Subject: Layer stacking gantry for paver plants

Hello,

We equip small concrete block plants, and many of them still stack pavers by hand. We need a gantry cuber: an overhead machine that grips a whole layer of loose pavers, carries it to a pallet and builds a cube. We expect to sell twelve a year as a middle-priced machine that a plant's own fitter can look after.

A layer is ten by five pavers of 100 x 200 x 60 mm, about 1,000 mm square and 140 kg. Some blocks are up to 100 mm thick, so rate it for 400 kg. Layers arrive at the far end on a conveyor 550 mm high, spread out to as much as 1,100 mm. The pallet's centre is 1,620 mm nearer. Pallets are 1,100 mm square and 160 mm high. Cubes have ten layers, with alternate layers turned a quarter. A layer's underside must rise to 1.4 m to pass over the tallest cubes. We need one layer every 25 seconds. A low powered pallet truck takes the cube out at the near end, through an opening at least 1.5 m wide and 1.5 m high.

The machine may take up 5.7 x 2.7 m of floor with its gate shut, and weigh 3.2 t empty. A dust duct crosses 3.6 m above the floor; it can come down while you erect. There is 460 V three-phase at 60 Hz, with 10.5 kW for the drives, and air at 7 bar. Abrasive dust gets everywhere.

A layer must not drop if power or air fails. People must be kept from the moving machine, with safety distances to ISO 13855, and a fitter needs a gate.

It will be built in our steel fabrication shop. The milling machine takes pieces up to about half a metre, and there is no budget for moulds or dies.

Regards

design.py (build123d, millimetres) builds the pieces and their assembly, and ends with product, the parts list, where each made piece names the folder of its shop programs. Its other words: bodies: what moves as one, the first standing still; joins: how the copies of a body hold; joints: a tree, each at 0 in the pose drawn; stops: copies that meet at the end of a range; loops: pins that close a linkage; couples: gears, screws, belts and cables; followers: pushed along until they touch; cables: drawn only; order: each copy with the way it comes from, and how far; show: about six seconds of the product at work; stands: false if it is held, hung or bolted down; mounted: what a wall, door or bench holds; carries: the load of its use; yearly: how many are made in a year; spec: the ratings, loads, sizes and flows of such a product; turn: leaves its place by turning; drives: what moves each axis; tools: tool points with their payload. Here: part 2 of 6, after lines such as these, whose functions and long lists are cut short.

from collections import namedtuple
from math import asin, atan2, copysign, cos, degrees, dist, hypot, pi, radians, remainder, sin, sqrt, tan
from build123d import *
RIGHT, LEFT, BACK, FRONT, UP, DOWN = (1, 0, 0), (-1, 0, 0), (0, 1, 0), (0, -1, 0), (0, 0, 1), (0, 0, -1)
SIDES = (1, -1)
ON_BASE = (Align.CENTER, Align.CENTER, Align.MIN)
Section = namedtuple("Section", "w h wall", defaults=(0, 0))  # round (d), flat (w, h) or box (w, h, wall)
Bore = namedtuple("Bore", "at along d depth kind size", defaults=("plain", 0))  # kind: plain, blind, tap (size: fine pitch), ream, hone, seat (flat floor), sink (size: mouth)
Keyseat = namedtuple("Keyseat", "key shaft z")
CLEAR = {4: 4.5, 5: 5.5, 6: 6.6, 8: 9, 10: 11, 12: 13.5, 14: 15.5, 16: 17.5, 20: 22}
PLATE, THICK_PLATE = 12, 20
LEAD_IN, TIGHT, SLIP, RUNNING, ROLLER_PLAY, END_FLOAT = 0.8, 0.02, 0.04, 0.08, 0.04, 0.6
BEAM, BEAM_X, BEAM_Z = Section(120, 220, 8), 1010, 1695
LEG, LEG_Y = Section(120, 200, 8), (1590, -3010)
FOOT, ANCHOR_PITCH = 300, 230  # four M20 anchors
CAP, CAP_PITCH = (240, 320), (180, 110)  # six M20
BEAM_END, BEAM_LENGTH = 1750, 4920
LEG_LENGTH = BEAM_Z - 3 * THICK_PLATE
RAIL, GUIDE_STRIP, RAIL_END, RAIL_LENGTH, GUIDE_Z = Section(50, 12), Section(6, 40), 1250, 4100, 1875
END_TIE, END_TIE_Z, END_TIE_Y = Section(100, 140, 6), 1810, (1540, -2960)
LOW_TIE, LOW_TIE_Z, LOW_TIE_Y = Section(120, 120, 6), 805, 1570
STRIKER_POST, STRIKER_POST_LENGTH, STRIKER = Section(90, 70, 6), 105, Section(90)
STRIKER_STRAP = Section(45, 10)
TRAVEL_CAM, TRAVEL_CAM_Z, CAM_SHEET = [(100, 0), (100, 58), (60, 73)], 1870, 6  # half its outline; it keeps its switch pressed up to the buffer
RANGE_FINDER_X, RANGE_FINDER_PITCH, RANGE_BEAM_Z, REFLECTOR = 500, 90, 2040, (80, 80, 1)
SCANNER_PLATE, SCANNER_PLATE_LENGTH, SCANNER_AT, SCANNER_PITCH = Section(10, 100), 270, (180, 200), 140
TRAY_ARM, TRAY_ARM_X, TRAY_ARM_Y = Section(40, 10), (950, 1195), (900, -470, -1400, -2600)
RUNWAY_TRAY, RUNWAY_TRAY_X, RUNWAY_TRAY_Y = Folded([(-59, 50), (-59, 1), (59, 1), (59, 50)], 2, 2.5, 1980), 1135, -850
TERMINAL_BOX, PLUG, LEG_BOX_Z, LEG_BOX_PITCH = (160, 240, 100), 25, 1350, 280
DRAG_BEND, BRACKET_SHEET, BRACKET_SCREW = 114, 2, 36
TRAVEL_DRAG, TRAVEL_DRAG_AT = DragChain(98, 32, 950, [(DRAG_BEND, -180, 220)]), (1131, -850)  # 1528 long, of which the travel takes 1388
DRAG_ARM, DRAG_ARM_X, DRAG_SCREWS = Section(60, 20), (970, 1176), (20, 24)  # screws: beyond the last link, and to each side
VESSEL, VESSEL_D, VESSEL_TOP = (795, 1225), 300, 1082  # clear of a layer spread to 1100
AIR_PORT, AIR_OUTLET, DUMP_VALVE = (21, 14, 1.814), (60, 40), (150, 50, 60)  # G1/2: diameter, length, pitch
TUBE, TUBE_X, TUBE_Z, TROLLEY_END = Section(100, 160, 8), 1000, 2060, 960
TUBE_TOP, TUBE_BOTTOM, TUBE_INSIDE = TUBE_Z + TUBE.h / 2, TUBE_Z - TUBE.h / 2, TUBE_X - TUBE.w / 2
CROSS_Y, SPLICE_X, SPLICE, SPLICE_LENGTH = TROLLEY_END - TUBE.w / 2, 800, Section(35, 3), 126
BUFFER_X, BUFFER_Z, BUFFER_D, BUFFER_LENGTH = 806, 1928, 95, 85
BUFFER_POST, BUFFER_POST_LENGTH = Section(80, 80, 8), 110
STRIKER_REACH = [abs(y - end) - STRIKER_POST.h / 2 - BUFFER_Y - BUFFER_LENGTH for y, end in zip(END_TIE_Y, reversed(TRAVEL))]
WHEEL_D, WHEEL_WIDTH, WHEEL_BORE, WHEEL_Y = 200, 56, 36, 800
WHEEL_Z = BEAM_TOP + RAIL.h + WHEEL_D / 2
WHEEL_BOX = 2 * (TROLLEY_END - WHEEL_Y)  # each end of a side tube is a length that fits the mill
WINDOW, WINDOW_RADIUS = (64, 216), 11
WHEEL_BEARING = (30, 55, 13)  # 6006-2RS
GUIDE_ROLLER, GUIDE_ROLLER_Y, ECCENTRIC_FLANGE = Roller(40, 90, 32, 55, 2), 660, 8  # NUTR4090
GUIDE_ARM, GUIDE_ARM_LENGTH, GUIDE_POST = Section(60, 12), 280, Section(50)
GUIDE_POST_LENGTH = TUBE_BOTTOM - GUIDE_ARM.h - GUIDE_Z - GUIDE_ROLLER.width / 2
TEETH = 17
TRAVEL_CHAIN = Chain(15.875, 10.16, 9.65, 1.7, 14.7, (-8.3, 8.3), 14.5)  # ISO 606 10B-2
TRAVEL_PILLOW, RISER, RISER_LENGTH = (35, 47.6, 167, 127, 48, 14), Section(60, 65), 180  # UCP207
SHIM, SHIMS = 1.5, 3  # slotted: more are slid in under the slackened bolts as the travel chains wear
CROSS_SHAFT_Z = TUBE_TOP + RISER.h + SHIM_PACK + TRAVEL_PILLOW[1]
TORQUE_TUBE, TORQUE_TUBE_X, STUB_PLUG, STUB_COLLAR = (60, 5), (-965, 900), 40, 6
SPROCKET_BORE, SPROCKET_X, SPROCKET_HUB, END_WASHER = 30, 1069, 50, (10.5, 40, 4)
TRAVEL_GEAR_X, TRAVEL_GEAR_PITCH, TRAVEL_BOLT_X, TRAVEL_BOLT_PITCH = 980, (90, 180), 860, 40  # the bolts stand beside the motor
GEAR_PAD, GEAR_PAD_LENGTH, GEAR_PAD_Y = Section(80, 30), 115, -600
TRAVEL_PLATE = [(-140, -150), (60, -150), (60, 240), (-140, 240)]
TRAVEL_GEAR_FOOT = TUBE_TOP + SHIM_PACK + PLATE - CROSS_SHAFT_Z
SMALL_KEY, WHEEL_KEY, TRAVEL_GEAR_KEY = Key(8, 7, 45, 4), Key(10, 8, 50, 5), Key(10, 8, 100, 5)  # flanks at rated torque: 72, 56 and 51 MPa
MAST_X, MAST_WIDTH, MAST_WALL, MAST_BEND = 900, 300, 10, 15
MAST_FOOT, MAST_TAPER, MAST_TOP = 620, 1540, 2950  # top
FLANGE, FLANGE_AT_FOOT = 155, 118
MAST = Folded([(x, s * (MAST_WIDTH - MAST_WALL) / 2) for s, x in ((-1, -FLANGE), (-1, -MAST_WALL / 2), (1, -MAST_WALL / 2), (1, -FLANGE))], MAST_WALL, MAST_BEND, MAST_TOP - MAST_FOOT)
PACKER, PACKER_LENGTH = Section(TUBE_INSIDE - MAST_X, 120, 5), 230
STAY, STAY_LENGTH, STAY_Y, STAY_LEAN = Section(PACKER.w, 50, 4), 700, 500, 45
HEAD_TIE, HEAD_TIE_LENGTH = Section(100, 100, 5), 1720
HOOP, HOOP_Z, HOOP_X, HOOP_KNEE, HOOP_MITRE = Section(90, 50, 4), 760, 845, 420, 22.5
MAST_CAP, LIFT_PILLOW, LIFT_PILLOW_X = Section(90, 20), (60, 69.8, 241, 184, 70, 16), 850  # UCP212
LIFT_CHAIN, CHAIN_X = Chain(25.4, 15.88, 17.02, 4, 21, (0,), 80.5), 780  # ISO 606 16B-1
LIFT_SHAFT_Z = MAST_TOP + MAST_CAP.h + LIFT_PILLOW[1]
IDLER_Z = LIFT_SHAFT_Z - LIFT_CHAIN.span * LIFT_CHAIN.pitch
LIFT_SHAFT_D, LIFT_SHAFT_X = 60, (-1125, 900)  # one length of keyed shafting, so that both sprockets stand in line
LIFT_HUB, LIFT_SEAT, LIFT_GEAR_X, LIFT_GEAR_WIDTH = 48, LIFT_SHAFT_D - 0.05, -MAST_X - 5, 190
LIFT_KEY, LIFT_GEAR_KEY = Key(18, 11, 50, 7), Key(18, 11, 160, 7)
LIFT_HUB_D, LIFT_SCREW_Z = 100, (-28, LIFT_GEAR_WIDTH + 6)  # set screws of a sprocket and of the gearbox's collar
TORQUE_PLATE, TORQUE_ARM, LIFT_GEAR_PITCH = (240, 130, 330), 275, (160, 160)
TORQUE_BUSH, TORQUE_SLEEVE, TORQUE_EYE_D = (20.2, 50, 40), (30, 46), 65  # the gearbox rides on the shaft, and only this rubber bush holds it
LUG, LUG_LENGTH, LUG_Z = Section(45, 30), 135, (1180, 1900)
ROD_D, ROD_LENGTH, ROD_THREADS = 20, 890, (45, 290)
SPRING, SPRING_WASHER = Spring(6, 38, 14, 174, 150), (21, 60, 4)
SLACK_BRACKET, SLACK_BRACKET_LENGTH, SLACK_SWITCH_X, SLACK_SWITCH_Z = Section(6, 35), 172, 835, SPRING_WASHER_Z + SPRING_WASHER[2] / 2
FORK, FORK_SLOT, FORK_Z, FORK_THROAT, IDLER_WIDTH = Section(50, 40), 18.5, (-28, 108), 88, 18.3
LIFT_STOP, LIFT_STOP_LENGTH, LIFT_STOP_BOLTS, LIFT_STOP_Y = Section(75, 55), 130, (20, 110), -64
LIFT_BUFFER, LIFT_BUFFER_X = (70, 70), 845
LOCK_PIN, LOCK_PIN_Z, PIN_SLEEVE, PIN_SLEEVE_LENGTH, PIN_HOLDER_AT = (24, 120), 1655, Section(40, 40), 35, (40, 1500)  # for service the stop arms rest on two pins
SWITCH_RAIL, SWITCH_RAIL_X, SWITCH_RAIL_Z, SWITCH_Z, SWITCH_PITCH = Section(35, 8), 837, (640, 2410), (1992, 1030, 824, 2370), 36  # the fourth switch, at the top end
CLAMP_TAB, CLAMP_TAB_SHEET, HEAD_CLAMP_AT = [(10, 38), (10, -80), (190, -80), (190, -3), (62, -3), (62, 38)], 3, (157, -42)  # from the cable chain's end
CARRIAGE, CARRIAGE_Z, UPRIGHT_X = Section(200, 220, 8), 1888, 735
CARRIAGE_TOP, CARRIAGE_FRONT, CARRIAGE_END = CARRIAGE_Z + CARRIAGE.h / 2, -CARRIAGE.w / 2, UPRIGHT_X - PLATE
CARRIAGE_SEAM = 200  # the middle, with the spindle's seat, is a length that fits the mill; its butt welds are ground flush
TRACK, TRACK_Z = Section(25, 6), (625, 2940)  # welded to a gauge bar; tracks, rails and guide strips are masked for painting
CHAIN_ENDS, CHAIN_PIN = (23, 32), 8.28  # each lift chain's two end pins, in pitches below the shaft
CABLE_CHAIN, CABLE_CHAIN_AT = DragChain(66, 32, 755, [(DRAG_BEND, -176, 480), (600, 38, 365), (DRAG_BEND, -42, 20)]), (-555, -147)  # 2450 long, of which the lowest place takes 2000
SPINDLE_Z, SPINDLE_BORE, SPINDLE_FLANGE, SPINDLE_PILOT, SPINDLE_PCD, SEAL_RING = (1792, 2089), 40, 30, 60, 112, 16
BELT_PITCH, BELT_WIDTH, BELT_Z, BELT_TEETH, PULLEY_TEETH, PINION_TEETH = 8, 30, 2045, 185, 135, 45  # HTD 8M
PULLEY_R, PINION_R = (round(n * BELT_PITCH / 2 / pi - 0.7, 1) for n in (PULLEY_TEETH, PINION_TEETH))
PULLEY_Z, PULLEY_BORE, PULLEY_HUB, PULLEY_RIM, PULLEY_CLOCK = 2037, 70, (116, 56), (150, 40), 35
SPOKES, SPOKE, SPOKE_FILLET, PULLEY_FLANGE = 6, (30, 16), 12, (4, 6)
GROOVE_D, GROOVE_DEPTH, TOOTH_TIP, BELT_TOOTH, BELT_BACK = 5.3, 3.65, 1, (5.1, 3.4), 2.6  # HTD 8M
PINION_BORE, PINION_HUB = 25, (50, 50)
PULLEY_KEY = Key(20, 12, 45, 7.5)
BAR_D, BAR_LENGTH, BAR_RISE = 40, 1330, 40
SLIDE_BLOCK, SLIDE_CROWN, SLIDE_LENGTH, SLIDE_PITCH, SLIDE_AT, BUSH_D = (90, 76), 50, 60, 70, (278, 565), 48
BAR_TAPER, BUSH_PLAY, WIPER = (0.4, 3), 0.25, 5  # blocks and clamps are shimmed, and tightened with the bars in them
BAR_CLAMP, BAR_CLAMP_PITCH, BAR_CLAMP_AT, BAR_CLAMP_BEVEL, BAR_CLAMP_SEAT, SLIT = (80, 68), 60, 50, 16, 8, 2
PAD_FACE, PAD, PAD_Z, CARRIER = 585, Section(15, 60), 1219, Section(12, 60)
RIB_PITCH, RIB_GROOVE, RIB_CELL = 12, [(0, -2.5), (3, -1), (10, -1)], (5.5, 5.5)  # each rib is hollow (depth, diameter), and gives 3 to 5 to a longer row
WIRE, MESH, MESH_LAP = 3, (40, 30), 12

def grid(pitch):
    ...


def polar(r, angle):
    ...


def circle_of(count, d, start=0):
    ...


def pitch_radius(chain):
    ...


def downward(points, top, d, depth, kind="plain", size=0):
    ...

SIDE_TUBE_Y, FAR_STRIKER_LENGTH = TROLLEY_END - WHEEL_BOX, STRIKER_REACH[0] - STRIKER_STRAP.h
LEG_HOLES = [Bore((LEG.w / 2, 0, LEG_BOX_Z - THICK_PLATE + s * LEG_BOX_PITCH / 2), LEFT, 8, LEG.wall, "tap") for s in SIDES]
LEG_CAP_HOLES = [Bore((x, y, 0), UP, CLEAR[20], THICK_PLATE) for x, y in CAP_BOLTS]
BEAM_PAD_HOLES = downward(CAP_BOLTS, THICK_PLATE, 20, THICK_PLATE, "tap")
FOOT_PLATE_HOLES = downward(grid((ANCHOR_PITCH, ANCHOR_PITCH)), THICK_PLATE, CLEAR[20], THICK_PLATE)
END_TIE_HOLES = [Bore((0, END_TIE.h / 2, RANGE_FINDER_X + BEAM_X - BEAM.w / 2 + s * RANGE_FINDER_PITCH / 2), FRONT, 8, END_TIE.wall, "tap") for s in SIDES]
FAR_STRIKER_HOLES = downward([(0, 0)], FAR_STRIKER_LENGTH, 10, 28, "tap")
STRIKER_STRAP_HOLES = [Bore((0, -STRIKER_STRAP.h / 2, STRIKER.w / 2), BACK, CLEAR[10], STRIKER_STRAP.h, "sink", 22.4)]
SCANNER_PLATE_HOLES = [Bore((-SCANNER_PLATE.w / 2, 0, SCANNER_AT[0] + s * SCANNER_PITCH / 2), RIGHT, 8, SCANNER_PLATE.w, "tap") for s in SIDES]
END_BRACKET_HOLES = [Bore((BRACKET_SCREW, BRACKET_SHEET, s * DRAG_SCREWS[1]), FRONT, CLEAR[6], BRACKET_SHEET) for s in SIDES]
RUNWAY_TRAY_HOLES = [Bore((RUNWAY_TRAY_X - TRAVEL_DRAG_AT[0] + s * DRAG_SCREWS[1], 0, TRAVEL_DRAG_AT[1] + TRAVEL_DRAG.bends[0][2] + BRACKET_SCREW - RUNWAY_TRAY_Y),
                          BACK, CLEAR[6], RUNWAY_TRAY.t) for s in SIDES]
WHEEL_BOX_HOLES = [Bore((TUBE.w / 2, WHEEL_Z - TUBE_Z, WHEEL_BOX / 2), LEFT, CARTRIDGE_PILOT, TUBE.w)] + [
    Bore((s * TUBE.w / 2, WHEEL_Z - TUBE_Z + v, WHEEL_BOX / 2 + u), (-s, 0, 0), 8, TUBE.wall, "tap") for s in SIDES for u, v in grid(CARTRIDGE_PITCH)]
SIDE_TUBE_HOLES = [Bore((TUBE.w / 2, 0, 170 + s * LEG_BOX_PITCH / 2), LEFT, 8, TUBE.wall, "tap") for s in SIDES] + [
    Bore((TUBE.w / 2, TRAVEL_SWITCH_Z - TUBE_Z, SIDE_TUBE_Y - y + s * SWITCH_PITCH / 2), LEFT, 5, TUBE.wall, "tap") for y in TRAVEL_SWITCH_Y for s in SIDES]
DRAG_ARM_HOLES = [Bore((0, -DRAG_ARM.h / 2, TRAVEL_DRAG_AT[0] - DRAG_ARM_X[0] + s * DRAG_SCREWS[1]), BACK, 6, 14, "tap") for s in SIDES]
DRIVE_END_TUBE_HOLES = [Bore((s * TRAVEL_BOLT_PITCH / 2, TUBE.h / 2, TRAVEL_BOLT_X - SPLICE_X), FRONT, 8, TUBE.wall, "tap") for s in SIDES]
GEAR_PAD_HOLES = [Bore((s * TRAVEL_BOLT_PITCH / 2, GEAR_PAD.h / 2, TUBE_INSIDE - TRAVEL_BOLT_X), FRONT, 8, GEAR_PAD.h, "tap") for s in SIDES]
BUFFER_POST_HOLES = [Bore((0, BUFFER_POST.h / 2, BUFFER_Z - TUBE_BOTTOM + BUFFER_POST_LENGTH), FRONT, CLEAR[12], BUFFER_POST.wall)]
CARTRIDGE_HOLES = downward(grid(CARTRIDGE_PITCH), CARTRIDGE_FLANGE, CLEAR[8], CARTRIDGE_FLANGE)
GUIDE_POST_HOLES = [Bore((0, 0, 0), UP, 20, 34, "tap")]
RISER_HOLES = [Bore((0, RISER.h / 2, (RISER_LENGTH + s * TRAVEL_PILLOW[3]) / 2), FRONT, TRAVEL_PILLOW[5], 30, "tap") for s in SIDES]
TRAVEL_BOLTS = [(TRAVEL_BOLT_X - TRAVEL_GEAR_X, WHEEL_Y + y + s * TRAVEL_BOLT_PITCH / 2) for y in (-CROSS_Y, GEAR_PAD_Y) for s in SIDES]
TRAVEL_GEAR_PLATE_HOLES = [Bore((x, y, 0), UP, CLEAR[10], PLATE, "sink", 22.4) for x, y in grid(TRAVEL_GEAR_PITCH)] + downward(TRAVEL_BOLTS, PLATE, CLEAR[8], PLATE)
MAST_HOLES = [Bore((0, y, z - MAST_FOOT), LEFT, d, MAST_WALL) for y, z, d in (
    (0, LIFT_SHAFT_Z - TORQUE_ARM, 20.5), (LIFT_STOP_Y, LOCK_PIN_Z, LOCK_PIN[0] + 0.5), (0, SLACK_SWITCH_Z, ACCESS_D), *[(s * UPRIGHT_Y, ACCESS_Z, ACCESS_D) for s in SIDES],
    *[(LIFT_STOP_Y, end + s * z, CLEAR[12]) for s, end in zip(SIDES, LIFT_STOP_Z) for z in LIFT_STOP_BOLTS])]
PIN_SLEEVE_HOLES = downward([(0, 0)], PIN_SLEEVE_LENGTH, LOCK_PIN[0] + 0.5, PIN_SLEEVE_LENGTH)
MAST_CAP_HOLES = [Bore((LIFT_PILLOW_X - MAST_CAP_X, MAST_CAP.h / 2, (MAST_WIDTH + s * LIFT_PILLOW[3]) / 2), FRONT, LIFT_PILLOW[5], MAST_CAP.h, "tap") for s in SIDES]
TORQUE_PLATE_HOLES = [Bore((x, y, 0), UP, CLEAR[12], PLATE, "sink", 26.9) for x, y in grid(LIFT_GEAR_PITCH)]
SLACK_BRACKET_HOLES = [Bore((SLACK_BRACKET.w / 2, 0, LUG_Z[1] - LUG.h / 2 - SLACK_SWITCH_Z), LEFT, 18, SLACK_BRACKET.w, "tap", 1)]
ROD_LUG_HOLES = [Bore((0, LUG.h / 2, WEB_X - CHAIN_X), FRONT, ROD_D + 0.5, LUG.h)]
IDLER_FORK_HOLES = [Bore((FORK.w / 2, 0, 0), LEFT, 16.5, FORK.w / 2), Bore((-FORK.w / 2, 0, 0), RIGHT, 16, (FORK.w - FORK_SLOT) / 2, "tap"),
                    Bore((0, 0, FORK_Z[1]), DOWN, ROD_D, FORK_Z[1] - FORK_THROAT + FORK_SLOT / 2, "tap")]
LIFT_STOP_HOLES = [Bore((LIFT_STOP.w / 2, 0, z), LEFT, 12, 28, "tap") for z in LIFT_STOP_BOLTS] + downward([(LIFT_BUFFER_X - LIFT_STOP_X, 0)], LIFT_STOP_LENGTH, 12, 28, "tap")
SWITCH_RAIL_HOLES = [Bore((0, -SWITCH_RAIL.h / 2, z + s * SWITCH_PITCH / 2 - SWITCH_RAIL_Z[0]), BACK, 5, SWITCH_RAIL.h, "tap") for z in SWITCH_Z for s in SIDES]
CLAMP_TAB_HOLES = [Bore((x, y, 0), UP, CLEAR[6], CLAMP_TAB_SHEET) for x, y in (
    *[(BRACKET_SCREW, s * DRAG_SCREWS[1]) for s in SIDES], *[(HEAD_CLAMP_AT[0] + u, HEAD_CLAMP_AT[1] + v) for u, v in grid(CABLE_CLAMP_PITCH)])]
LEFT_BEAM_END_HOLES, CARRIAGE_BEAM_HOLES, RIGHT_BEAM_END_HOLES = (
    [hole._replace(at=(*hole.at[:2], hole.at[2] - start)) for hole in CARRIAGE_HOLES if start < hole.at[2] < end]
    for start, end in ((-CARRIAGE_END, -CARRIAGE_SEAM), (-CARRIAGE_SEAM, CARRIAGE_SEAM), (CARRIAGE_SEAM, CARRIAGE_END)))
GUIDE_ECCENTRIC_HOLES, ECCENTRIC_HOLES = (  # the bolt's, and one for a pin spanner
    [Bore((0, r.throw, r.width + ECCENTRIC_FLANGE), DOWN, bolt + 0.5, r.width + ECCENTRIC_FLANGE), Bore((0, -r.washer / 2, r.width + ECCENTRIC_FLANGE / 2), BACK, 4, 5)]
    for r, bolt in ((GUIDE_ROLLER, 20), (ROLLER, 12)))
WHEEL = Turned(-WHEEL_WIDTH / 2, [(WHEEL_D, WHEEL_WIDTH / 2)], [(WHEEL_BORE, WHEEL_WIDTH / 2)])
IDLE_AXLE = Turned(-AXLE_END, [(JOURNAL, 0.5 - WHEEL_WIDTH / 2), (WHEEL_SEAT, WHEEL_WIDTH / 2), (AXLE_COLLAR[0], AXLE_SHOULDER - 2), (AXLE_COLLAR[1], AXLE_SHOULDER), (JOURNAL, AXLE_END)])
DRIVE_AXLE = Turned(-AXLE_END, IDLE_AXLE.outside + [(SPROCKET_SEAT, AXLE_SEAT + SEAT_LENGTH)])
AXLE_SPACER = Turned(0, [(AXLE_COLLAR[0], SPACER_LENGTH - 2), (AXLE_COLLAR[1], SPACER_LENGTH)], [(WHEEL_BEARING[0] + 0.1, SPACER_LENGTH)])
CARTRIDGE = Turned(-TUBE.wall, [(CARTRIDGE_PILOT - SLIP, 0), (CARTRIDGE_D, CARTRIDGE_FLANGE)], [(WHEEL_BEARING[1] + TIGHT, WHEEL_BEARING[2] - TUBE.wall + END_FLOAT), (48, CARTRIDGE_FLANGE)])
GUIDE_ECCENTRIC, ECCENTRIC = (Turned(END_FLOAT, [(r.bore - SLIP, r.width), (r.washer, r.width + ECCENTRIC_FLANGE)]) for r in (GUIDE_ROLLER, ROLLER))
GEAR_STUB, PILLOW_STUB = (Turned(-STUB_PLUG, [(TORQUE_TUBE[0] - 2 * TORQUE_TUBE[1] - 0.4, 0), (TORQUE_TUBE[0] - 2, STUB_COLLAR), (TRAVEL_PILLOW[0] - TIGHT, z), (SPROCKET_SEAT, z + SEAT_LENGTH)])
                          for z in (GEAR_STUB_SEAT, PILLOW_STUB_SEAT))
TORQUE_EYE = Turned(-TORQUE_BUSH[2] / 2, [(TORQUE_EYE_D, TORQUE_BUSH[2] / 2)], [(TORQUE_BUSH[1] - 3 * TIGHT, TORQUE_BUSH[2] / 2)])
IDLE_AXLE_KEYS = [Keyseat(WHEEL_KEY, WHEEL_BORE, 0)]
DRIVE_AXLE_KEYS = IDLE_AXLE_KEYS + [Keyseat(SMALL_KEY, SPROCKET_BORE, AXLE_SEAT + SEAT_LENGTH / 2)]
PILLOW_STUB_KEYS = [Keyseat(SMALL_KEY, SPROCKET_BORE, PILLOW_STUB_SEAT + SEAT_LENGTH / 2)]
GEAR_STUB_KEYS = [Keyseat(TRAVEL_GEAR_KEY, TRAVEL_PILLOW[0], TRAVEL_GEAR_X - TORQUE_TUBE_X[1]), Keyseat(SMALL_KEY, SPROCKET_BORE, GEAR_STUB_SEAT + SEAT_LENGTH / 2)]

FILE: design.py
LIFT_SHAFT_KEYS = [Keyseat(LIFT_KEY, LIFT_SHAFT_D, s * (CHAIN_X - 16) - LIFT_SHAFT_X[0]) for s in SIDES] + [Keyseat(LIFT_GEAR_KEY, LIFT_SHAFT_D, LIFT_GEAR_KEY.length / 2)]
SPINDLE_KEYS = [Keyseat(PULLEY_KEY, PULLEY_BORE, (PULLEY_Z + SPINDLE_Z[1]) / 2 - SPINDLE_Z[0])]
PINION_Z, PINION_WIDTH = BELT_Z - 2, BELT_WIDTH + 3.5
PINION_END = PINION_WIDTH - PINION_HUB[1]
TURN_OUTPUT_KEYS = [Keyseat(SMALL_KEY, PINION_BORE, PINION_WIDTH - PINION_HUB[1] / 2)]
DRIVE_AXLE_HOLES, GEAR_STUB_HOLES, PILLOW_STUB_HOLES = (downward([(0, 0)], shaft.outside[-1][1], 10, 22, "tap") for shaft in (DRIVE_AXLE, GEAR_STUB, PILLOW_STUB))


# Features, for use inside a BuildPart

def block(x, y, z, mode=Mode.ADD):
    with Locations((sum(x) / 2, sum(y) / 2, sum(z) / 2)):
        Box(abs(x[1] - x[0]), abs(y[1] - y[0]), abs(z[1] - z[0]), mode=mode)


def rod(d, length, at=(0, 0, 0), along=UP, mode=Mode.ADD):
    with Locations(Plane(origin=at, z_dir=along).location):
        Cylinder(d / 2, length, align=ON_BASE, mode=mode)


def drill(holes):
    for hole in holes:
        rod(hole.d, hole.depth, hole.at, hole.along, Mode.SUBTRACT)
        if hole.kind == "sink":
            with Locations(Plane(origin=hole.at, z_dir=hole.along).location):
                Cone(hole.size / 2, 1, hole.size / 2 - 1, align=ON_BASE, mode=Mode.SUBTRACT)


def spin(points, mode=Mode.ADD):
    with BuildSketch(Plane.XZ, mode=Mode.PRIVATE) as half:
        Polygon(*points, align=None)
    revolve(half.sketch, Axis.Z, mode=mode)


def hexagon(across, z, height, mode=Mode.ADD):
    with BuildSketch(Plane.XY.offset(z), mode=Mode.PRIVATE) as flats:
        RegularPolygon(across / 2, 6, major_radius=False)
    extrude(flats.sketch, height, mode=mode)


def rounded_block(w, h, radius, z, at=(0, 0)):
    with BuildSketch(Plane.XY.offset(z[0]), mode=Mode.PRIVATE) as outline:
        with Locations(at):
            RectangleRounded(w, h, radius)
    extrude(outline.sketch, z[1] - z[0])


def keyseats(seats):
    for key, shaft, z in seats:
        with BuildSketch(Plane((shaft / 2 - key.sunk, 0, z), UP, RIGHT), mode=Mode.PRIVATE) as slot:
            SlotOverall(key.length, key.w)
        extrude(slot.sketch, key.h, mode=Mode.SUBTRACT)


def keyway_top(d, key):
    return d / 2 + key.h - key.sunk + 0.3


def keyed_bore(d, key, z):
    rod(d, z[1] - z[0], (0, 0, z[0]), mode=Mode.SUBTRACT)
    block((0, keyway_top(d, key)), (-key.w / 2, key.w / 2), z, Mode.SUBTRACT)


def contour(start, steps, inside=False):
    """(radius, z) along stepped diameters, with a lead-in chamfer on every edge that stands proud enough."""
    lean, points = (LEAD_IN if inside else -LEAD_IN), []
    for k, (d, end) in enumerate(steps):
        before, after = (not 0 <= j < len(steps) or (steps[j][0] - d) / lean > 2 for j in (k - 1, k + 1))
        points += [(d / 2 + lean, start), (d / 2, start + LEAD_IN)] if d and before else [(d / 2, start)]
        points += [(d / 2, end - LEAD_IN), (d / 2 + lean, end)] if d and after else [(d / 2, end)]
        start = end
    return points


def section_of(section):
    w, h, wall = section
    with BuildSketch(mode=Mode.PRIVATE) as cut:
        if wall:
            RectangleRounded(w, h, 2 * wall)
            RectangleRounded(w - 2 * wall, h - 2 * wall, wall, mode=Mode.SUBTRACT)
        elif h:
            Rectangle(w, h)
        else:
            Circle(w / 2)
    return cut.sketch


def fold_of(sheet):
    """The cross-section of a sheet that is folded square at each corner of its path."""
    path = [Vector(*p) for p in sheet.path]
    normals = [Vector(0, 0, 1).cross((b - a).normalized()) for a, b in zip(path, path[1:])]
    outward = [normals[0], *(a + b for a, b in zip(normals, normals[1:])), normals[-1]]
    skins = {s: [p + n * (s * sheet.t / 2) for p, n in zip(path, outward)] for s in SIDES}
    with BuildSketch(mode=Mode.PRIVATE) as cut:
        Polygon(*[(p.X, p.Y) for p in skins[-1] + skins[1][::-1]], align=None)
        for k in range(1, len(path) - 1):
            for s in SIDES:
                inner = s * normals[k - 1].cross(normals[k]).Z > 0
                fillet(cut.vertices().sort_by_distance(skins[s][k])[0], sheet.radius + (0 if inner else sheet.t))
    return cut.sketch


def mirrored(half):
    """An outline that is symmetric about the x axis, from its lower half."""
    return half + [(x, -y) for x, y in reversed(half)]


def both_sides(half):
    """An outline that is symmetric about the y axis, from its right half."""
    return half + [(-x, y) for x, y in reversed(half)]


# Families of pieces

def sawn(section, length, holes=(), mitres=(0, 0)):
    with BuildPart() as piece:
        spare = section.h if any(mitres) else 0
        extrude(Pos(0, 0, -spare) * section_of(section), length + 2 * spare)
        if spare:
            split(bisect_by=Plane((0, 0, 0), z_dir=(0, -tan(radians(mitres[0])), 1)), keep=Keep.TOP)
            split(bisect_by=Plane((0, 0, length), z_dir=(0, -tan(radians(mitres[1])), 1)), keep=Keep.BOTTOM)
        drill(holes)
    return piece.part


def pipe(size, length, holes=()):
    with BuildPart() as piece:
        rod(size[0], length)
        rod(size[0] - 2 * size[1], length, mode=Mode.SUBTRACT)
        drill(holes)
    return piece.part


def plate(outline, thickness, holes=(), corner=5, eye=0, slots=()):
    """outline: its corners, or (width, height); eye: a cut hole at the origin; slots: (x, y, length, width)."""
    with BuildPart() as piece:
        with BuildSketch() as flat:
            if len(outline) == 2:
                Rectangle(*outline)
            else:
                Polygon(*outline, align=None)
            if corner:
                fillet(flat.vertices(), corner)
            if eye:
                Circle(eye / 2, mode=Mode.SUBTRACT)
            for x, y, length, width in slots:
                with Locations((x, y)):
                    SlotOverall(length, width, mode=Mode.SUBTRACT)
        extrude(amount=thickness, dir=UP)
        drill(holes)
    return piece.part


def folded(sheet, holes=()):
    with BuildPart() as piece:
        extrude(fold_of(sheet), sheet.length, dir=UP)
        drill(holes)
    return piece.part


def turned(shape, holes=(), keys=()):
    with BuildPart() as piece:
        ends = [(0, shape.outside[-1][1]), (0, shape.start)]
        spin(contour(shape.start, shape.outside) + ends)
        if shape.inside:
            bore = [p for p in contour(shape.start, shape.inside, True) if p[0]]
            spin(bore + [(0, bore[-1][1]), (0, bore[0][1])], Mode.SUBTRACT)
        keyseats(keys)
        drill(holes)
    return piece.part


def pad_outline(height):
    """The ribbed rubber profile, standing on y = 0 with its face at x = 0."""
    ribs = [(x, k * RIB_PITCH + y) for k in range(1, height // RIB_PITCH) for x, y in mirrored(RIB_GROOVE)]
    return [(PAD.w, 0), (PAD.w, height), (0, height), *reversed(ribs), (0, 0)]


def pad_cells(height):
    return [(RIB_CELL[0], (k + 0.5) * RIB_PITCH) for k in range(height // RIB_PITCH)]


def pad(height, length):
    return plate(pad_outline(height), length, downward(pad_cells(height), length, RIB_CELL[1], length), corner=0)


def bar_profile():
    """A guide bar's radius along it, with a ground lead-in at each end."""
    r, (depth, length) = (BAR_D - RUNNING) / 2, BAR_TAPER
    return [(r - depth, 0), (r, length), (r, BAR_LENGTH - length), (r - depth, BAR_LENGTH)]


def bar_clamp_outline():
    half, crown = BAR_CLAMP[0] / 2, BAR_CLAMP[1] - BAR_RISE
    return both_sides([(half, -BAR_RISE), (half, crown - BAR_CLAMP_BEVEL), (half - BAR_CLAMP_BEVEL, crown)])


def slide_outline():
    half, crown, shoulder = SLIDE_BLOCK[0] / 2, SLIDE_BLOCK[1] - BAR_RISE, 2
    return [(-half, -BAR_RISE), (half, -BAR_RISE), (half, shoulder), (SLIDE_CROWN / 2, crown), (-SLIDE_CROWN / 2, crown), (-half, shoulder)]


def pulley_window():
    """The openings between the pulley's spokes."""
    with BuildSketch(mode=Mode.PRIVATE) as windows:
        Circle(PULLEY_RIM[0] - 4)
        Circle(PULLEY_HUB[0] / 2 + 12, mode=Mode.SUBTRACT)
        with PolarLocations(0, SPOKES // 2, angular_range=180):
            Rectangle(2 * PULLEY_R, SPOKE[0], mode=Mode.SUBTRACT)
        fillet(windows.vertices(), SPOKE_FILLET)
    return windows.sketch


def tooth_groove(radius):
    """The edges of one HTD groove on +x: round-bottomed, and flaring out over rounded tips."""
    with BuildSketch(mode=Mode.PRIVATE) as notched:
        Circle(radius)
        with Locations((radius - GROOVE_DEPTH + GROOVE_D / 2, 0)):
            Circle(GROOVE_D / 2, mode=Mode.SUBTRACT)
        fillet(notched.vertices(), TOOTH_TIP)
    return notched.edges().sort_by(SortBy.LENGTH)[:-1].sort_by(Axis.Y)


def toothed_wheel(radius, teeth):
    groove = tooth_groove(radius)
    tip = Vector(groove.vertices().sort_by(Axis.Y)[-1])
    land = Edge.make_three_point_arc(tip, polar(radius, 180 / teeth), Vector(tip.X, -tip.Y).rotate(Axis.Z, 360 / teeth))
    return Face(Wire([edge.rotate(Axis.Z, 360 * k / teeth) for k in range(teeth) for edge in (*groove, land)]))


# Families of bought parts, to their catalogue sizes

HEXAGON = {6: (10, 4), 8: (13, 5.3), 10: (16, 6.4), 12: (18, 7.5), 14: (21, 8.8), 16: (24, 10), 20: (30, 12.5), 24: (36, 15)}  # across flats, head
SOCKET = {5: (8.5, 4), 6: (10, 5), 8: (13, 6), 10: (16, 8), 12: (18, 10), 16: (24, 14)}  # head, key
NUT_HEIGHT = {6: 5.2, 12: 10.8, 16: 14.8, 20: 18, 24: 21.5}


def make_hexagon_bolt(d, length):
    with BuildPart() as bolt:
        hexagon(HEXAGON[d][0], 0, HEXAGON[d][1])
        rod(d, length, along=DOWN)
    return bolt.part


def make_cap_screw(d, length):
    with BuildPart() as screw:
        rod(SOCKET[d][0], d)
        rod(d, length, along=DOWN)
        hexagon(SOCKET[d][1], 0.45 * d, d, Mode.SUBTRACT)
    return screw.part


def make_countersunk_screw(d, length):
    with BuildPart() as screw:
        spin([(0, 0), (1.12 * d, 0), (d / 2, -0.62 * d), (d / 2, -length), (0, -length)])
        hexagon(SOCKET[d][1] - 2, -0.4 * d, d, Mode.SUBTRACT)
    return screw.part


def make_nut(d):
    with BuildPart() as nut:
        hexagon(HEXAGON[d][0], 0, NUT_HEIGHT[d])
        Hole(d / 2)
    return nut.part


def shoulder_screw(d, length, thread, thread_length, head, head_height, key):
    with BuildPart() as screw:
        rod(head, head_height)
        rod(d - SLIP, length, along=DOWN)
        rod(thread, length + thread_length, along=DOWN)
        hexagon(key, head_height / 2, head_height, Mode.SUBTRACT)
    return screw.part


def ring(bore, outside, width):
    return pipe((outside, (outside - bore) / 2), width)


def race(size, inner):
    bore, outside, width = size
    land, top = (bore / 2 + f * (outside - bore) / 2 + (0 if inner else 0.03) for f in (0.4, 0.65))
    edge = (bore if inner else outside) / 2
    with BuildPart() as piece:
        spin([(edge, 0), (land, 0), (land, width / 4), (top, width / 4), (top, 0.75 * width), (land, 0.75 * width), (land, width), (edge, width)])
    return piece.part


def tapered_race(size, inner):
    """The cone with its rollers, or the cup; the cone's wide end is at z = 0."""
    bore, outside, width = size
    wide, narrow = (bore / 2 + f * (outside - bore) / 2 + (0 if inner else 0.01) for f in (0.8, 0.4))
    edge = (bore if inner else outside) / 2
    with BuildPart() as piece:
        spin([(edge, 0), (wide, 0), (narrow, width), (edge, width)])
    return piece.part


def parallel_key(key):
    with BuildPart() as piece:
        with BuildSketch():
            SlotOverall(key.length, key.w)
        extrude(amount=key.h)
    return piece.part


def journal(d, z, play=0.0, mode=Mode.ADD):
    third = (z[1] - z[0]) / 3
    rod(d + play, z[1] - z[0], (0, 0, z[0]), mode=mode)
    rod(d + 8 + play, third + play, (0, 0, z[0] + third - play / 2), mode=mode)


def track_roller(size, inner):
    with BuildPart() as piece:
        if inner:
            journal(size.washer, (0, size.width))
            rod(size.bore, size.width, mode=Mode.SUBTRACT)
        else:
            rod(size.d, size.width - 2, (0, 0, 1))
            chamfer(piece.edges().filter_by(GeomType.CIRCLE), 1)
            journal(size.washer, (0, size.width), SLIP, Mode.SUBTRACT)
    return piece.part


def pillow_housing(size):
    bore, rise, length, pitch, width, bolt = size
    with BuildPart() as housing:
        block((-length / 2, length / 2), (-rise, 1.5 * bolt - rise), (-width / 2, width / 2))
        with BuildSketch():
            Circle(rise - 2)
            Rectangle(2 * rise - 4, rise - 1, align=(Align.CENTER, Align.MAX))
        extrude(amount=width / 3, both=True)
        rod(8, 12, (0, rise - 4, 0), BACK)
        journal(bore + 20, (-width / 2, width / 2), SLIP, Mode.SUBTRACT)
        drill([Bore((s * pitch / 2, -rise, 0), BACK, CLEAR[bolt], 2 * bolt) for s in SIDES])
    return housing.part


def hollow_shaft(bore, z, key=None):
    """A bearing's insert or a gearbox's output: it ends in a collar for an M8 set screw."""
    with BuildPart() as sleeve:
        journal(bore + 20, z)
        rod(bore + 20, 12, (0, 0, z[1]))
        if key:
            keyed_bore(bore, key, (z[0], z[1] + 12))
        else:
            rod(bore, z[1] + 12 - z[0], (0, 0, z[0]), mode=Mode.SUBTRACT)
        rod(8, bore, (0, 0, z[1] + 6), BACK, Mode.SUBTRACT)
    return sleeve.part


def tooth_gap(chain):
    """The room for one roller, opening toward +x."""
    r = chain.roller / 2 + 0.04
    with BuildSketch(mode=Mode.PRIVATE) as gap:
        Circle(r)
        x, y = polar(r, -115)
        Polygon(*mirrored([(x, y), (x + 2 * r, y - 2 * r * tan(radians(25)))]), align=None)
    return gap.sketch


def sprocket_teeth(chain):
    width, gap = chain.inside - 0.8, tooth_gap(chain)
    with BuildSketch(mode=Mode.PRIVATE) as disc:
        Circle(pitch_radius(chain) + 0.35 * chain.roller)
        with PolarLocations(pitch_radius(chain), TEETH):
            add(gap, mode=Mode.SUBTRACT)
    for row in chain.rows:
        extrude(Pos(0, 0, row - width / 2) * disc.sketch, width)


def roller_chain(chain, centres, ends=()):
    """A chain over a sprocket at the origin and one at y = -centres; it is closed, or ends in two connecting links so many pitches down."""
    r, wrap, pins = pitch_radius(chain), TEETH / 2, []
    for k in range(round(wrap + chain.span)):
        pins.append(polar(r, 180 * k / wrap) if k < wrap else (-r, (wrap - k) * centres / chain.span))
    pins += [(-x, -centres - y) for x, y in pins]
    if ends:
        pins = pins[-ends[0]:] + pins[:1 - ends[1]]
    half = max(chain.rows) + chain.inside / 2
    with BuildPart() as loop:
        with BuildSketch(*[Plane.XY.offset(row + z) for row in chain.rows for z in (chain.inside / 2, -chain.inside / 2 - chain.plate)]):
            with Locations((0, -centres / 2)):
                SlotCenterToCenter(centres, 2 * r + chain.depth - 3, rotation=90)
                SlotCenterToCenter(centres, 2 * r - chain.depth + 3, rotation=90, mode=Mode.SUBTRACT)
            if ends:
                with Locations((r, -sum(ends) / 2 * chain.pitch)):
                    Rectangle(chain.depth, (ends[1] - ends[0] + 2) * chain.pitch - chain.depth, mode=Mode.SUBTRACT)
        extrude(amount=chain.plate)
        with Locations(*(pins[1:-1] if ends else pins)):
            Cylinder(chain.roller / 2, 2 * half + chain.plate)
        if ends:
            with Locations(pins[0], pins[-1]):
                Cylinder(CHAIN_PIN / 2, 2 * half + 3 * chain.plate)
        with BuildSketch(Plane.XY.offset(half + chain.plate), Plane.XY.offset(-half - 2 * chain.plate)):
            with Locations(*[Location(((a[0] + b[0]) / 2, (a[1] + b[1]) / 2), degrees(atan2(b[1] - a[1], b[0] - a[0]))) for a, b in zip(pins[::2], pins[1::2])]):
                tip, side = chain.pitch / 2 + 0.45 * chain.depth, chain.depth / 2
                Polygon(*mirrored([(-tip, -side / 2), (-chain.pitch / 2, -side), (0, -0.7 * side), (chain.pitch / 2, -side), (tip, -side / 2)]), align=None)
        extrude(amount=chain.plate)
    return loop.part


def spine_of(size):
    """A drag chain's middle line, from its moving end on y = 0 round the bend whose foot is the origin."""
    with BuildLine() as path:
        run = Line((size.first, size.height / 2), (0, size.height / 2))
        for radius, angle, length in size.bends:
            bend = JernArc(run @ 1, run % 1, radius, angle)
            run = Line(bend @ 1, bend @ 1 + (bend % 1) * length)
    return path.wire()


def drag_chain(size):
    (width, height, first, _), spine = size, spine_of(size)
    count = round(spine.length / 42)
    links = [Location(spine @ u, degrees(atan2((spine % u).Y, (spine % u).X))) for u in ((k + 0.5) / count for k in range(count))]
    with BuildPart() as chain:
        for k in (0, 1):
            with BuildSketch(Plane.XY.offset(width / 2 - 4 - k), Plane.XY.offset(k - width / 2)):
                with Locations(*links[k::2]):
                    SlotCenterToCenter(32, height - 2 - 2 * k)
            extrude(amount=4)
        with Locations(*[link * Pos(0, s * (height / 2 - 5)) for link in links for s in SIDES]):
            Box(20, 3, width - 4)
        block((first - 25, first + 32), (0, 3), (-width / 2 + 2, width / 2 - 2))
        drill([Bore((first + DRAG_SCREWS[0], 0, s * DRAG_SCREWS[1]), BACK, CLEAR[6], 3) for s in SIDES])
    return chain.part


def end_bracket(size):
    """For a drag chain's fixed end, which lies at x = 0 between its cheeks."""
    inside = size.width / 2 + 0.5
    with BuildPart() as bracket:
        block((12, 55), (0, BRACKET_SHEET), (-inside, inside))
        for s in SIDES:
            block((-25, 25), (0, size.height), (s * inside, s * (inside + BRACKET_SHEET)))
        drill(END_BRACKET_HOLES)
    return bracket.part


def stud_buffer(size, stud):
    with BuildPart() as buffer:
        rod(*size)
        fillet(buffer.edges().sort_by(Axis.Z)[-1], 3)
        rod(*stud, along=DOWN)
    return buffer.part


def brake_motor(at, way, d, length, flange):
    """An IEC motor with its fins, terminal box, keyed plug, and the cowl over brake and encoder; the box is toward +y or +z."""
    frame = Plane(at, z_dir=way, x_dir=UP if way == BACK else BACK)
    with BuildSketch(frame.offset(30), mode=Mode.PRIVATE) as finned:
        Circle(d / 2 - 10)
        with PolarLocations(d / 2 - 8, 20):
            Rectangle(16, 4)
    extrude(finned.sketch, 0.55 * length - 30)
    rod(flange, 14, at, way)
    rod(d - 30, length, at, way)
    rod(d + 2, 0.42 * length, frame.offset(0.55 * length).origin, way)
    with Locations(frame.location * Pos(d / 2 + 10, 0, 0.3 * length)):
        Box(60, 100, 100)
    rod(28, 72, frame.from_local_coords((d / 2 + 22, 0, 0.3 * length)), RIGHT)


def switch_box(size, screws, seat):
    """A moulded case on z = 0 with a lid's seam; its M5 screws bear at the height seat."""
    w, h, depth = size
    rounded_block(w, h, 5, (0, 0.75 * depth))
    rounded_block(w - 2, h - 2, 4, (0, depth))
    rounded_block(w, h, 5, (0.75 * depth + 1, depth))
    drill(downward(screws, depth, CLEAR[5], depth) + (downward(screws, depth, 10, depth - seat) if seat < depth else []))


def lugged_box(size):
    """An enclosure on z = 0, on a strap for two M8 screws."""
    rounded_block(40, LEG_BOX_PITCH + 30, 5, (0, 4))
    switch_box(size, [], size[2])
    drill(downward([(0, s * LEG_BOX_PITCH / 2) for s in SIDES], 4, CLEAR[8], 4))


def clevis(fork):
    """The two ears of a cylinder's fork, about a pin along x."""
    block((-fork.width / 2, fork.width / 2), (-fork.eye / 2, fork.eye / 2), (0, fork.reach))
    rod(fork.eye, fork.width, (-fork.width / 2, 0, 0), RIGHT)
    rod(fork.pin, fork.width, (-fork.width / 2, 0, 0), RIGHT, Mode.SUBTRACT)
    Box(fork.lug.h + END_FLOAT, fork.eye, 2 * fork.reach, mode=Mode.SUBTRACT)


def wire_mesh(w, h):
    nx, ny = round(w / MESH[0]), round(h / MESH[1])
    px, py = (w - WIRE) / nx, (h - WIRE) / ny
    cells = [Wire.make_rect(px - WIRE, py - WIRE, Plane(place)) for place in GridLocations(px, py, nx, ny).local_locations]
    return Solid.extrude(Face(Wire.make_rect(w, h), cells), (0, 0, WIRE))


# Runway

def make_foot_plate():
    return plate((FOOT, FOOT), THICK_PLATE, FOOT_PLATE_HOLES, corner=15)


def make_leg():
    return sawn(LEG, LEG_LENGTH, LEG_HOLES)


def make_leg_cap():
    return plate(CAP, THICK_PLATE, LEG_CAP_HOLES, corner=15)


def make_beam_pad():
    return plate(CAP, THICK_PLATE, BEAM_PAD_HOLES, corner=15)


def make_beam():
    return sawn(BEAM, BEAM_LENGTH)


def make_rail():
    return sawn(RAIL, RAIL_LENGTH)


def make_guide_strip():
    return sawn(GUIDE_STRIP, RAIL_LENGTH)


def make_end_tie():
    return sawn(END_TIE, 2 * BEAM_X - BEAM.w, END_TIE_HOLES)


def make_low_tie():
    return sawn(LOW_TIE, 2 * BEAM_X - LEG.w)


def make_striker_post():
    return sawn(STRIKER_POST, STRIKER_POST_LENGTH)


def make_far_striker():
    return sawn(STRIKER, FAR_STRIKER_LENGTH, FAR_STRIKER_HOLES)


def make_striker_strap():
    return sawn(STRIKER_STRAP, STRIKER.w, STRIKER_STRAP_HOLES)


def make_near_striker():
    return sawn(STRIKER, STRIKER_REACH[1])


def make_tray_arm():
    return sawn(TRAY_ARM, TRAY_ARM_X[1] - TRAY_ARM_X[0])


def make_runway_tray():
    return folded(RUNWAY_TRAY, RUNWAY_TRAY_HOLES)


def make_tray_bracket():
    return end_bracket(TRAVEL_DRAG)


def make_travel_cam():
    return plate(both_sides(TRAVEL_CAM), CAM_SHEET, corner=0)


def make_range_finder():
    lens = RANGE_BEAM_Z - END_TIE_Z - END_TIE.h / 2
    with BuildPart() as sensor:
        rounded_block(RANGE_FINDER_PITCH + 24, 70, 5, (0, 4))
        rounded_block(50, 40, 5, (0, lens))
        rounded_block(64, 100, 8, (lens - 45, lens + 30))
        rod(40, 54, (0, 0, lens), FRONT)
        drill(downward([(s * RANGE_FINDER_PITCH / 2, 0) for s in SIDES], 4, CLEAR[8], 4))
    return sensor.part


def make_scanner_plate():
    return sawn(SCANNER_PLATE, SCANNER_PLATE_LENGTH, SCANNER_PLATE_HOLES)


def make_safety_scanner():
    with BuildPart() as scanner:
        rounded_block(SCANNER_PITCH + 30, 40, 5, (0, 4))
        rounded_block(112, 100, 8, (0, 110))
        rod(90, 45, (0, 50, 58), BACK)
        rod(100, 8, (0, 95, 58), BACK)
        drill(downward([(s * SCANNER_PITCH / 2, 0) for s in SIDES], 4, CLEAR[8], 4))
    return scanner.part


def make_terminal_box():
    with BuildPart() as box:
        w, h, depth = TERMINAL_BOX
        lugged_box(TERMINAL_BOX)
        rounded_block(44, 2 * PLUG, 6, (6, depth - 4), (-55, h / 2))
        rounded_block(2 * PLUG, 180, 6, (15, depth - 8), (w / 2, 20))
    return box.part


def make_stop_button():
    with BuildPart() as station:
        lugged_box((80, 80, 60))
        spin([(0, 60), (12, 60), (12, 75), (22, 75), (22, 83), (14, 89), (0, 90)])
    return station.part


def make_air_receiver():
    dome = 90
    with BuildPart() as vessel:
        with BuildSketch(Plane.XZ):
            with Locations((0, VESSEL_TOP - dome), (0, dome + 40)):
                Ellipse(VESSEL_D / 2, dome)
            with Locations((0, VESSEL_TOP / 2 + 20)):
                Rectangle(VESSEL_D, VESSEL_TOP - 2 * dome - 40)
            Rectangle(VESSEL_D - 50, dome, align=(Align.CENTER, Align.MIN))
            with Locations((VESSEL_D / 2 - 3, VESSEL_TOP - dome - 8), (VESSEL_D / 2 - 3, dome + 48)):  # the heads' weld beads
                Circle(6)
            split(bisect_by=Plane.YZ)
        revolve(axis=Axis.Z)
        rod(40, 20, (0, 0, VESSEL_TOP - 10))
        rounded_block(VESSEL_D, VESSEL_D, 10, (0, 8))
        drill(downward(grid((250, 250)), 8, CLEAR[10], 8))  # four M10 anchors
        rod(34, VESSEL_D / 2 + 60, (0, 0, 300), BACK)
        rod(AIR_PORT[0], 16, (0, VESSEL_D / 2 + 60, 300), FRONT, Mode.SUBTRACT)  # G1/2 inlet from the plant's air
        rod(AIR_PORT[0], 20, (0, 0, VESSEL_TOP - 10), mode=Mode.SUBTRACT)
    return vessel.part


def make_air_regulator():
    with BuildPart() as unit:
        rod(AIR_PORT[0], 100, (0, 0, -AIR_PORT[1]))
        hexagon(30, 0, 16)
        rod(24, AIR_OUTLET[0], (0, 0, AIR_OUTLET[1]), RIGHT)
        rod(*AIR_PORT[:2], (AIR_OUTLET[0], 0, AIR_OUTLET[1]), RIGHT)
        rounded_block(64, 60, 6, (80, 145))
    return unit.part


def make_dump_valve():
    w, h, length = DUMP_VALVE
    with BuildPart() as valve:
        rounded_block(w, h, 5, (0, length))
        rod(24, w / 2 + 45, (0, 0, length / 2), LEFT)  # silencer
        rod(AIR_PORT[0], AIR_PORT[1] + 2, mode=Mode.SUBTRACT)
    return valve.part


# Trolley

def make_wheel_box():
    with BuildPart() as box:
        extrude(section_of(TUBE), WHEEL_BOX)
        with BuildSketch(Plane((0, -TUBE.h / 2, WHEEL_BOX / 2), RIGHT, BACK)):
            RectangleRounded(*WINDOW, WINDOW_RADIUS)
        extrude(amount=TUBE.wall, mode=Mode.SUBTRACT)
        drill(WHEEL_BOX_HOLES)
    return box.part


def make_side_tube():
    return sawn(TUBE, 2 * (TROLLEY_END - WHEEL_BOX), SIDE_TUBE_HOLES)


def make_front_tube():
    return sawn(TUBE, 2 * SPLICE_X)


def make_drive_end_tube():
    return sawn(TUBE, TUBE_INSIDE - SPLICE_X, DRIVE_END_TUBE_HOLES)


def make_plain_end_tube():
    return sawn(TUBE, TUBE_INSIDE - SPLICE_X)


def make_splice_strap():
    return sawn(SPLICE, SPLICE_LENGTH)


def make_rear_tube():
    return sawn(TUBE, 2 * TUBE_INSIDE)


def make_buffer_post():
    return sawn(BUFFER_POST, BUFFER_POST_LENGTH, BUFFER_POST_HOLES)


def make_buffer():
    r = BUFFER_D / 2
    with BuildPart() as buffer:
        with BuildSketch(Plane.XZ):
            with BuildLine():
                Polyline((14, BUFFER_LENGTH), (0, BUFFER_LENGTH), (0, 0), (r, 0), (r, 12))
                RadiusArc((r, 12), (14, BUFFER_LENGTH), -110)
            make_face()
        revolve(axis=Axis.Z)
        rod(12, 20, along=DOWN)
    return buffer.part

def make_wheel():
    with BuildPart() as wheel:
        add(turned(WHEEL))
        keyed_bore(WHEEL_BORE, WHEEL_KEY, (-WHEEL_WIDTH / 2, WHEEL_WIDTH / 2))
    return wheel.part


def make_drive_axle():
    return turned(DRIVE_AXLE, DRIVE_AXLE_HOLES, keys=DRIVE_AXLE_KEYS)


def make_idle_axle():
    return turned(IDLE_AXLE, keys=IDLE_AXLE_KEYS)


def make_axle_spacer():
    return turned(AXLE_SPACER)


def make_cartridge():
    return turned(CARTRIDGE, CARTRIDGE_HOLES)


def make_wheel_bearing_outer():
    return race(WHEEL_BEARING, inner=False)


def make_wheel_bearing_inner():
    return race(WHEEL_BEARING, inner=True)


def make_wheel_key():
    return parallel_key(WHEEL_KEY)


def make_guide_arm():
    return sawn(GUIDE_ARM, GUIDE_ARM_LENGTH)


def make_guide_post():
    return sawn(GUIDE_POST, GUIDE_POST_LENGTH, GUIDE_POST_HOLES)


def make_guide_roller():
    return track_roller(GUIDE_ROLLER, inner=False)


def make_guide_roller_hub():
    return track_roller(GUIDE_ROLLER, inner=True)


def make_guide_eccentric():
    return turned(GUIDE_ECCENTRIC, GUIDE_ECCENTRIC_HOLES)


def make_drag_arm():
    return sawn(DRAG_ARM, DRAG_ARM_X[1] - DRAG_ARM_X[0], DRAG_ARM_HOLES)


def make_travel_drag_chain():
    return drag_chain(TRAVEL_DRAG)


def make_reflector():
    return plate(REFLECTOR[:2], REFLECTOR[2])


# Travel drive

def make_riser():
    return sawn(RISER, RISER_LENGTH, RISER_HOLES)


def make_gear_pad():
    return sawn(GEAR_PAD, GEAR_PAD_LENGTH, GEAR_PAD_HOLES)


def shim(outline, bolts, d):
    """Its slots are open toward -x."""
    length = 60
    return plate(outline, SHIM, slots=[(x - (length - CLEAR[d]) / 2, y, length, CLEAR[d]) for x, y in bolts])


def make_pillow_shim():
    return shim((RISER.w, RISER_LENGTH), [(0, s * TRAVEL_PILLOW[3] / 2) for s in SIDES], TRAVEL_PILLOW[5])


def make_gear_shim():
    return shim(TRAVEL_PLATE, TRAVEL_BOLTS, 8)


def make_torque_tube():
    return pipe(TORQUE_TUBE, TORQUE_TUBE_X[1] - TORQUE_TUBE_X[0])


def make_gear_stub():
    return turned(GEAR_STUB, GEAR_STUB_HOLES, keys=GEAR_STUB_KEYS)


def make_pillow_stub():
    return turned(PILLOW_STUB, PILLOW_STUB_HOLES, keys=PILLOW_STUB_KEYS)


def make_travel_pillow_block():
    return pillow_housing(TRAVEL_PILLOW)


def make_travel_pillow_insert():
    return hollow_shaft(TRAVEL_PILLOW[0], (-TRAVEL_PILLOW[4] / 2, TRAVEL_PILLOW[4] / 2))


def make_travel_gearmotor():
    foot = TRAVEL_GEAR_FOOT
    with BuildPart() as case:
        rounded_block(222, 125 - foot, 12, (-60, 60), (0, (125 + foot) / 2))
        for y, height in ((foot + 34, 40), (55, 64)):
            block((-117, -100), (y - height / 2, y + height / 2), (-60, 60))
            drill([Bore((-117, y - 8, s * 45), RIGHT, 12, 18) for s in SIDES])
        rod(46, 4, (-117, 60, 0), LEFT)
        drill([Bore((-117, 60 + y, z), RIGHT, 5, 8) for y, z in circle_of(4, 64, 45)])
        rod(150, 128, (0, 0, -64))
        brake_motor((111, 50, 0), RIGHT, 186, 400, 250)
        journal(TRAVEL_PILLOW[0] + 20, (-66, 66), SLIP, Mode.SUBTRACT)
        drill([Bore((y, foot, x), BACK, 10, 24) for x, y in grid(TRAVEL_GEAR_PITCH)])
    return case.part


def make_travel_output():
    return hollow_shaft(TRAVEL_PILLOW[0], (-66, 66), TRAVEL_GEAR_KEY)


def make_travel_gear_key():
    return parallel_key(TRAVEL_GEAR_KEY)


def make_travel_gear_plate():
    return plate(TRAVEL_PLATE, PLATE, TRAVEL_GEAR_PLATE_HOLES)


def make_travel_sprocket():
    with BuildPart() as sprocket:
        sprocket_teeth(TRAVEL_CHAIN)
        Cylinder(30, SPROCKET_HUB)
        keyed_bore(SPROCKET_BORE, SMALL_KEY, (-SPROCKET_HUB / 2, SPROCKET_HUB / 2))
    return sprocket.part


def make_travel_chain():
    return roller_chain(TRAVEL_CHAIN, CROSS_SHAFT_Z - WHEEL_Z)


def make_small_key():
    return parallel_key(SMALL_KEY)


def make_end_washer():
    return ring(*END_WASHER)


# Masts and lift

def make_mast():
    with BuildPart() as mast:
        extrude(fold_of(MAST), MAST.length, dir=UP)
        with BuildSketch(Plane.XZ):
            Polygon((-FLANGE, 0), (-FLANGE_AT_FOOT, 0), (-FLANGE, MAST_TAPER - MAST_FOOT), align=None)
        extrude(amount=MAST_WIDTH, both=True, mode=Mode.SUBTRACT)
        drill(MAST_HOLES)
    return mast.part


def make_mast_track():
    return sawn(TRACK, TRACK_Z[1] - TRACK_Z[0])


def make_mast_packer():
    return sawn(PACKER, PACKER_LENGTH)


def make_mast_stay():
    return sawn(STAY, STAY_LENGTH)


def make_mast_cap():
    return sawn(MAST_CAP, MAST_WIDTH, MAST_CAP_HOLES)


def make_head_tie():
    return sawn(HEAD_TIE, HEAD_TIE_LENGTH)


def make_clamp_tab():
    return plate(CLAMP_TAB, CLAMP_TAB_SHEET, CLAMP_TAB_HOLES, corner=3)


def make_mast_bracket():
    return end_bracket(CABLE_CHAIN)


def make_pin_sleeve():
    return sawn(PIN_SLEEVE, PIN_SLEEVE_LENGTH, PIN_SLEEVE_HOLES)


def make_lock_pin():
    with BuildPart() as pin:
        rod(*LOCK_PIN, along=DOWN)
        chamfer(pin.edges().sort_by(Axis.Z)[0], 3)
        rod(36, 6)
    return pin.part


def make_hoop_stub():
    return sawn(HOOP, HOOP_KNEE - MAST_WIDTH / 2, mitres=(0, HOOP_MITRE))


def make_hoop_corner():
    return sawn(HOOP, hypot(HOOP_X - HOOP_KNEE, HOOP_X - HOOP_KNEE), mitres=(-HOOP_MITRE, HOOP_MITRE))


def make_hoop_back():
    return sawn(HOOP, 2 * HOOP_KNEE, mitres=(-HOOP_MITRE, HOOP_MITRE))


def make_rod_lug():
    return sawn(LUG, LUG_LENGTH, ROD_LUG_HOLES)


def make_lift_shaft():
    length = LIFT_SHAFT_X[1] - LIFT_SHAFT_X[0]
    with BuildPart() as shaft:
        rod(LIFT_SEAT, length)
        chamfer(shaft.edges().filter_by(GeomType.CIRCLE), LEAD_IN)
        block((LIFT_SHAFT_D / 2 - LIFT_KEY.sunk, LIFT_SHAFT_D), (-LIFT_KEY.w / 2, LIFT_KEY.w / 2), (0, length), Mode.SUBTRACT)
    return shaft.part


def lift_hub_bore(z, screws_z):
    """With a set screw on the shaft and one on the key."""
    keyed_bore(LIFT_SHAFT_D, LIFT_KEY, z)
    drill([Bore((0, 0, screws_z), way, 8, LIFT_SHAFT_D) for way in (BACK, RIGHT)])


def make_lift_key():
    return parallel_key(LIFT_KEY)


def make_lift_gear_key():
    return parallel_key(LIFT_GEAR_KEY)


def make_lift_sprocket():
    with BuildPart() as sprocket:
        sprocket_teeth(LIFT_CHAIN)
        rod(LIFT_HUB_D, LIFT_HUB, (0, 0, 8), DOWN)
        lift_hub_bore((-LIFT_HUB, LIFT_HUB), LIFT_SCREW_Z[0])
    return sprocket.part


def make_lift_pillow_block():
    return pillow_housing(LIFT_PILLOW)


def make_lift_pillow_insert():
    return hollow_shaft(LIFT_SHAFT_D, (-LIFT_PILLOW[4] / 2, LIFT_PILLOW[4] / 2))


def make_lift_gearmotor():
    with BuildPart() as case:
        rounded_block(370, 320, 45, (8, LIFT_GEAR_WIDTH - 8), (-45, 0))
        rod(260, LIFT_GEAR_WIDTH)
        brake_motor((-230, 20, LIFT_GEAR_WIDTH / 2), LEFT, 262, 560, 300)
        journal(LIFT_SHAFT_D + 20, (0, LIFT_GEAR_WIDTH), SLIP, Mode.SUBTRACT)
        drill([Bore((x, y, 0), UP, 12, 26) for x, y in grid(LIFT_GEAR_PITCH)])
    return case.part


def make_lift_output():
    with BuildPart() as sleeve:
        journal(LIFT_SHAFT_D + 20, (0, LIFT_GEAR_WIDTH))
        rod(LIFT_SHAFT_D + 20, 12, (0, 0, LIFT_GEAR_WIDTH))
        rod(LIFT_HUB_D, 11, (0, 0, LIFT_GEAR_WIDTH + 1))
        lift_hub_bore((0, LIFT_GEAR_WIDTH + 12), LIFT_SCREW_Z[1])
    return sleeve.part


def make_torque_plate():
    outline = both_sides([(TORQUE_EYE_D, -TORQUE_PLATE[2]), (TORQUE_PLATE[0] / 2, -TORQUE_PLATE[1]), (TORQUE_PLATE[0] / 2, TORQUE_PLATE[1])])
    return plate(outline, PLATE, TORQUE_PLATE_HOLES + downward([(0, -TORQUE_ARM)], PLATE, TORQUE_EYE_D + 0.4, PLATE), corner=15, eye=90)


def make_torque_eye():
    return turned(TORQUE_EYE)


def make_torque_bush():
    bore, outside, length = TORQUE_BUSH
    with BuildPart() as bush:
        Cylinder(outside / 2, length)
        Cylinder(TORQUE_SLEEVE[0] / 2, TORQUE_SLEEVE[1])
        Hole(bore / 2)
    return bush.part


def make_lift_chain():
    return roller_chain(LIFT_CHAIN, LIFT_SHAFT_Z - IDLER_Z, CHAIN_ENDS)


def make_idler_fork():
    with BuildPart() as fork:
        block((-FORK.w / 2, FORK.w / 2), (-FORK.h / 2, FORK.h / 2), FORK_Z)
        with BuildSketch(Plane.XZ):
            SlotOverall(2 * FORK_THROAT, FORK_SLOT, rotation=90)
        extrude(amount=FORK.h, both=True, mode=Mode.SUBTRACT)
        drill(IDLER_FORK_HOLES)
    return fork.part


def make_tension_rod():
    return sawn(Section(ROD_D), ROD_LENGTH)


def make_idler_spring():
    return pipe((SPRING.outer, SPRING.wire), SPRING.fitted_length)


def make_seat_washer():
    return ring(*SPRING_WASHER)


def make_slack_bracket():
    return sawn(SLACK_BRACKET, SLACK_BRACKET_LENGTH, SLACK_BRACKET_HOLES)


def make_idler_sprocket():
    with BuildPart() as idler:
        sprocket_teeth(LIFT_CHAIN)
        journal(26, (-IDLER_WIDTH / 2, IDLER_WIDTH / 2), SLIP, Mode.SUBTRACT)
    return idler.part


def make_idler_hub():
    with BuildPart() as hub:
        journal(26, (-IDLER_WIDTH / 2, IDLER_WIDTH / 2))
        Cylinder(8.1, FORK_SLOT, mode=Mode.SUBTRACT)
    return hub.part


def make_lift_stop():
    return sawn(LIFT_STOP, LIFT_STOP_LENGTH, LIFT_STOP_HOLES)


def make_lift_buffer():
    return stud_buffer(LIFT_BUFFER, (12, 20))


def make_switch_rail():
    return sawn(SWITCH_RAIL, SWITCH_RAIL_Z[1] - SWITCH_RAIL_Z[0], SWITCH_RAIL_HOLES)


def make_limit_switch():
    with BuildPart() as switch:
        switch_box((58, 50, 38), [(0, s * SWITCH_PITCH / 2) for s in SIDES], 24)
        rounded_block(26, 34, 4, (4, 38), (-40, 0))
        rod(18, 14, (29, 0, 18), RIGHT)
        block((-53, -22), (-6.03, 6.03), (15.97, 28.03), Mode.SUBTRACT)
        block((-34, -22), (-8.03, 8.03), (15.97, 28.03), Mode.SUBTRACT)
    return switch.part


def make_switch_plunger():
    with BuildPart() as plunger:
        block((-77, -28), (-6, 6), (16, 28))
        block((-34, -28), (-8, 8), (16, 28))
        rod(18, 12, (-77, 0, 16))
    return plunger.part


# Carriage

def make_carriage_beam():
    return sawn(CARRIAGE, 2 * CARRIAGE_SEAM, CARRIAGE_BEAM_HOLES)


def make_left_beam_end():
    return sawn(CARRIAGE, CARRIAGE_END - CARRIAGE_SEAM, LEFT_BEAM_END_HOLES)


def make_right_beam_end():
    return sawn(CARRIAGE, CARRIAGE_END - CARRIAGE_SEAM, RIGHT_BEAM_END_HOLES)
